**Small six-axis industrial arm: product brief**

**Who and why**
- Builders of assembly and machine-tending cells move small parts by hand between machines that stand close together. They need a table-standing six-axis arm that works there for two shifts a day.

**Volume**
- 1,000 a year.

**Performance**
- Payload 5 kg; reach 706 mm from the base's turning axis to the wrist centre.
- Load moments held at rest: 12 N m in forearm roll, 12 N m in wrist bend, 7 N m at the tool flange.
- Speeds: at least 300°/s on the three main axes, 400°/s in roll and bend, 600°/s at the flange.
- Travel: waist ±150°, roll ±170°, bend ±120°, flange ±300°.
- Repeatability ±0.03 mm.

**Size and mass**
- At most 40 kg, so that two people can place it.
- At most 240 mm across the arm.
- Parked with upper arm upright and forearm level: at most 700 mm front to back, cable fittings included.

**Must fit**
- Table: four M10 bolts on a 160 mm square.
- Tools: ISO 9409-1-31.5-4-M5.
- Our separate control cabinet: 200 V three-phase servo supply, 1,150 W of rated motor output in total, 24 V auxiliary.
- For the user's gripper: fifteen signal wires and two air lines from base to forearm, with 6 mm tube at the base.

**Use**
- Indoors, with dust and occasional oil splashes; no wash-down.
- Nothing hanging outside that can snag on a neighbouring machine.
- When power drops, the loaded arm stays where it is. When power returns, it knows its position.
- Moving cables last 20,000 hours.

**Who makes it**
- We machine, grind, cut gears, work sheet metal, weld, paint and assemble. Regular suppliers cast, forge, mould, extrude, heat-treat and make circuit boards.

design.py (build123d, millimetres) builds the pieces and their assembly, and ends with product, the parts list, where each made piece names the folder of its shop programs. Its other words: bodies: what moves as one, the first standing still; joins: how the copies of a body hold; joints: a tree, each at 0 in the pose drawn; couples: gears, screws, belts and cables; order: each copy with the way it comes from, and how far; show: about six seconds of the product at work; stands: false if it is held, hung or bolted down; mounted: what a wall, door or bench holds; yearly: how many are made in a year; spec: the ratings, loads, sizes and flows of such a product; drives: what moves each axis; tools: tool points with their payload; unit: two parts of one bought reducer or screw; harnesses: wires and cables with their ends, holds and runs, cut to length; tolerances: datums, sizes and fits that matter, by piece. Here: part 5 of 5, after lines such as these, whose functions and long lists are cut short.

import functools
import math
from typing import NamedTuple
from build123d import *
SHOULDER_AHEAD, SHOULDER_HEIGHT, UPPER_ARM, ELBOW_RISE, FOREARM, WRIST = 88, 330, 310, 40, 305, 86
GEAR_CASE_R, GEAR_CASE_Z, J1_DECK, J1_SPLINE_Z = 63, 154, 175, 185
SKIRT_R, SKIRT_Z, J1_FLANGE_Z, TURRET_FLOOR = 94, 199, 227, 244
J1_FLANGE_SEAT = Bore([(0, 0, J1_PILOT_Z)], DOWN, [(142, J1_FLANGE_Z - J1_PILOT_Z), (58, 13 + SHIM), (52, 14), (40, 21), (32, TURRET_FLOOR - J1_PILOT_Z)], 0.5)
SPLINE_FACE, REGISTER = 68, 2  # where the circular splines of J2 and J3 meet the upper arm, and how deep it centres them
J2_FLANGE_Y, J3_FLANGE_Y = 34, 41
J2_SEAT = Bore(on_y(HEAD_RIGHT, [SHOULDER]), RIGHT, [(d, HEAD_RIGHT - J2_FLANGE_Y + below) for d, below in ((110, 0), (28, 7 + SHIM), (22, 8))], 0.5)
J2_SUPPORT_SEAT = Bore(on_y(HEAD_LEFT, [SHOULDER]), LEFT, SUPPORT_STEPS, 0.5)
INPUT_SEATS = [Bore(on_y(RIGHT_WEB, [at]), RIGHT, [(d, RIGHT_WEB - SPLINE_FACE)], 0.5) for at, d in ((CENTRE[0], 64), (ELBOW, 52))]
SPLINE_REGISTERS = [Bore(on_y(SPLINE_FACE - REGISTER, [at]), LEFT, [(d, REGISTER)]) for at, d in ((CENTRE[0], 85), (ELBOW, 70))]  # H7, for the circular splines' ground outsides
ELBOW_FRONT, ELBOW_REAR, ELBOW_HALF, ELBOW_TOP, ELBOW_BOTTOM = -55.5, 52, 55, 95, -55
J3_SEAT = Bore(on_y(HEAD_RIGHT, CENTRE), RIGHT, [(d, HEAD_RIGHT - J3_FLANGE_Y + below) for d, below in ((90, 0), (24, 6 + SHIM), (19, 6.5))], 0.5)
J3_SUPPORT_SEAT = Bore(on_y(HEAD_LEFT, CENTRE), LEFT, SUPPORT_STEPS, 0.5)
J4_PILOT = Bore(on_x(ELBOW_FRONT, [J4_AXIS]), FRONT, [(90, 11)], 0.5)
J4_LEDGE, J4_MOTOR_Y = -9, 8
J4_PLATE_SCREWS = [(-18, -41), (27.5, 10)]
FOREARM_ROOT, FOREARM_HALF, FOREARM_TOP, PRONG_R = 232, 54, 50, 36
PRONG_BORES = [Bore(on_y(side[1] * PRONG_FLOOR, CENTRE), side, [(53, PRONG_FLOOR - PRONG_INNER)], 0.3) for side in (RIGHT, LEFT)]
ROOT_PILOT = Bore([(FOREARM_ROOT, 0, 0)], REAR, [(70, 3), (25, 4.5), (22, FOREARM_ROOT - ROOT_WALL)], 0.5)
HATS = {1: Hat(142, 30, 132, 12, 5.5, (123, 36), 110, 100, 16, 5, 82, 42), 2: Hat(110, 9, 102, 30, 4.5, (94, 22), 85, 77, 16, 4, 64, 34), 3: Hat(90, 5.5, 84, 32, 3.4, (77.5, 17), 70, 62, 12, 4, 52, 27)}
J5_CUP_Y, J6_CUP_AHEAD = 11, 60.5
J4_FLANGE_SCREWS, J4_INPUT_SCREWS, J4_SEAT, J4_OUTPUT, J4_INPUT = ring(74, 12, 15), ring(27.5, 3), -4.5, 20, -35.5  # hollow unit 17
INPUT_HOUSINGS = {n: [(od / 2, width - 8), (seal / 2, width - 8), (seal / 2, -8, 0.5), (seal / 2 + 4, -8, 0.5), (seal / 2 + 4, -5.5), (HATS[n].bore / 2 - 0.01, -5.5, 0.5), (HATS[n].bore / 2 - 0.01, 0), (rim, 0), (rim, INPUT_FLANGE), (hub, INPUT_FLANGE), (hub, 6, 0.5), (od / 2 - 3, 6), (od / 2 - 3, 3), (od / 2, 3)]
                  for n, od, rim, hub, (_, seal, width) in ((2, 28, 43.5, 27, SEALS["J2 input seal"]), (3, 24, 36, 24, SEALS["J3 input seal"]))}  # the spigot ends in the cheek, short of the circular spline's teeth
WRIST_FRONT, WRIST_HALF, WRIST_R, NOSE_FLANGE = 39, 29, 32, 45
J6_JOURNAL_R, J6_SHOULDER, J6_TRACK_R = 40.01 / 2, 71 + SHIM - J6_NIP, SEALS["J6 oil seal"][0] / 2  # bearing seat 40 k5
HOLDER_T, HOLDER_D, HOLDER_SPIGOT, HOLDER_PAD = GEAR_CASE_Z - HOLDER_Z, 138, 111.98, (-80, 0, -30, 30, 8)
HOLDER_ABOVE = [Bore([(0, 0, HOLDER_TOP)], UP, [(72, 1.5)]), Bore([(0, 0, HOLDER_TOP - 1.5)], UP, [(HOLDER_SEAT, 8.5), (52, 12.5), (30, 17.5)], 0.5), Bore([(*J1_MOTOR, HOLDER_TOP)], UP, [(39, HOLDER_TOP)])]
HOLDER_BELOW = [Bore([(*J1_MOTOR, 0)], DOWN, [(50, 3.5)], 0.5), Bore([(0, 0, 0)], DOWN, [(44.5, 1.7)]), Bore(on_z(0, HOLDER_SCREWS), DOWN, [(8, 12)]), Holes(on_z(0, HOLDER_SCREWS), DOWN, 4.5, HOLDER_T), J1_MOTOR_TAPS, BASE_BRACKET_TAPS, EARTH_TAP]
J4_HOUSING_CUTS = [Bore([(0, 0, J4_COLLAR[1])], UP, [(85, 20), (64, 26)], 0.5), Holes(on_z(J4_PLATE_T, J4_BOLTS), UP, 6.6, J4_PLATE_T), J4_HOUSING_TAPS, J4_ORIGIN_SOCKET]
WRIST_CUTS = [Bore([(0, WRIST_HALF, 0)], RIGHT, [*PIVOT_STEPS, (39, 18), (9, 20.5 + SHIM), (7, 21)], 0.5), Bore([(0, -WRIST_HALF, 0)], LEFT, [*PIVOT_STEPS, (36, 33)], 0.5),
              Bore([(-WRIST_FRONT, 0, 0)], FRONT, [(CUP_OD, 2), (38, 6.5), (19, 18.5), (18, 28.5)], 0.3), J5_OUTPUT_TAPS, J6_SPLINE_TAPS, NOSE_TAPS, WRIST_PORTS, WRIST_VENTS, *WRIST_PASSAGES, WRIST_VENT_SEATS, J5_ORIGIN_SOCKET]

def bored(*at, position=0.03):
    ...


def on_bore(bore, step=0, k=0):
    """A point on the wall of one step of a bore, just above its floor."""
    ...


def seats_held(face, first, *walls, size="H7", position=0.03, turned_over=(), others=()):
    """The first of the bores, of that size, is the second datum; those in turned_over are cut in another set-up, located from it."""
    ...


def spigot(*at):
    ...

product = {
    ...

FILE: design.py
    "tolerances": {  # the seats that set each reducer and its bearings in line
        "Base": {"general": "ISO 2768-mK", "datums": [[44, 0, J1_SPLINE_Z], [55, 0, J1_SPLINE_Z + 2]], "features": [bored(55, 0, J1_SPLINE_Z + 2), bored(56, 0, GEAR_CASE_Z + 2)]},
        "J1 bearing holder": seats_held((62, 0, HOLDER_T), on_bore(HOLDER_ABOVE[1]), on_bore(HOLDER_BELOW[0]), size=[-0.01, 0.009], others=[spigot(HOLDER_SPIGOT / 2, 0, HOLDER_T + 1)]),
        "Turret": seats_held((60, 0, J1_FLANGE_Z), on_bore(J1_FLANGE_SEAT, 1), on_bore(J2_SEAT, 1), turned_over=[on_bore(J2_SUPPORT_SEAT)],
                             others=[bored(*on_bore(bore), position=0.04) for bore in (J1_FLANGE_SEAT, J2_SEAT)]),
        "Upper arm": seats_held((34, SPLINE_FACE, 0), *map(on_bore, INPUT_SEATS), position=0.05, others=[bored(*on_bore(register), position=0.06) for register in SPLINE_REGISTERS]),  # a side cutter finishes each register through its seat
        **{f"J{n} input housing": seats_held((HATS[n].bore / 2 + 1, 0, 0), (profile[0][0], 0, 1), others=[spigot(profile[5][0], 0, -2)]) for n, profile in INPUT_HOUSINGS.items()},
        "Elbow housing": seats_held((38, J3_FLANGE_Y, 0), on_bore(J3_SEAT), on_bore(J3_SEAT, 1), turned_over=[on_bore(J3_SUPPORT_SEAT), [ELBOW_FRONT + 4, J4_PILOT.steps[0][0] / 2, ELBOW_RISE]],
                                    others=[{"at": [J4_LEDGE, y, z + 4], "place": 0.1} for y, z in J4_PLATE_SCREWS]),
        "J4 housing": seats_held((40, 0, J4_SEAT), on_bore(J4_HOUSING_CUTS[0], 1), on_bore(J4_HOUSING_CUTS[0])),
        "Forearm": seats_held((FOREARM_ROOT - 3, 30, 0), on_bore(ROOT_PILOT), turned_over=map(on_bore, PRONG_BORES)),
        "Wrist housing": seats_held((15, J5_CUP_Y, 0), on_bore(WRIST_CUTS[0], 1), on_bore(WRIST_CUTS[0], 4), turned_over=[on_bore(WRIST_CUTS[1], 1), on_bore(WRIST_CUTS[2]), on_bore(WRIST_CUTS[2], 2)]),
        "Wrist nose": {"general": "ISO 2768-fH", "datums": [[29.5, 0, WRIST_FRONT], [27.5, 0, 50]], "features": [{"at": [25.5, 0, 68], "size": "H7", "ra": 0.8}]},
        "Tool flange": {"general": "ISO 2768-fH", "datums": [[15, 0, WRIST], [10, 0, WRIST - 2]], "features": [{"at": [10, 0, WRIST - 2], "size": "H7", "ra": 0.8}, {"at": [J6_JOURNAL_R, 0, 68], "size": [-0.008, 0.003], "ra": 0.4}, spigot(20, 0, WRIST - 3)]},
    },
    "stands": False,
    "mounted": ["Base-1"],
    "spec": {"grams": 36000, "size": [629, None, None], "volts": 200, "watts": 1150,
             "mates": [["Base-1", "holes 160"], ["Tool flange-1", "PCD 31.5"]], "loads": [{"joint": f"J{n}", "newton_metres": moment} for n, moment in ((4, 12), (5, 12), (6, 7))]},
}
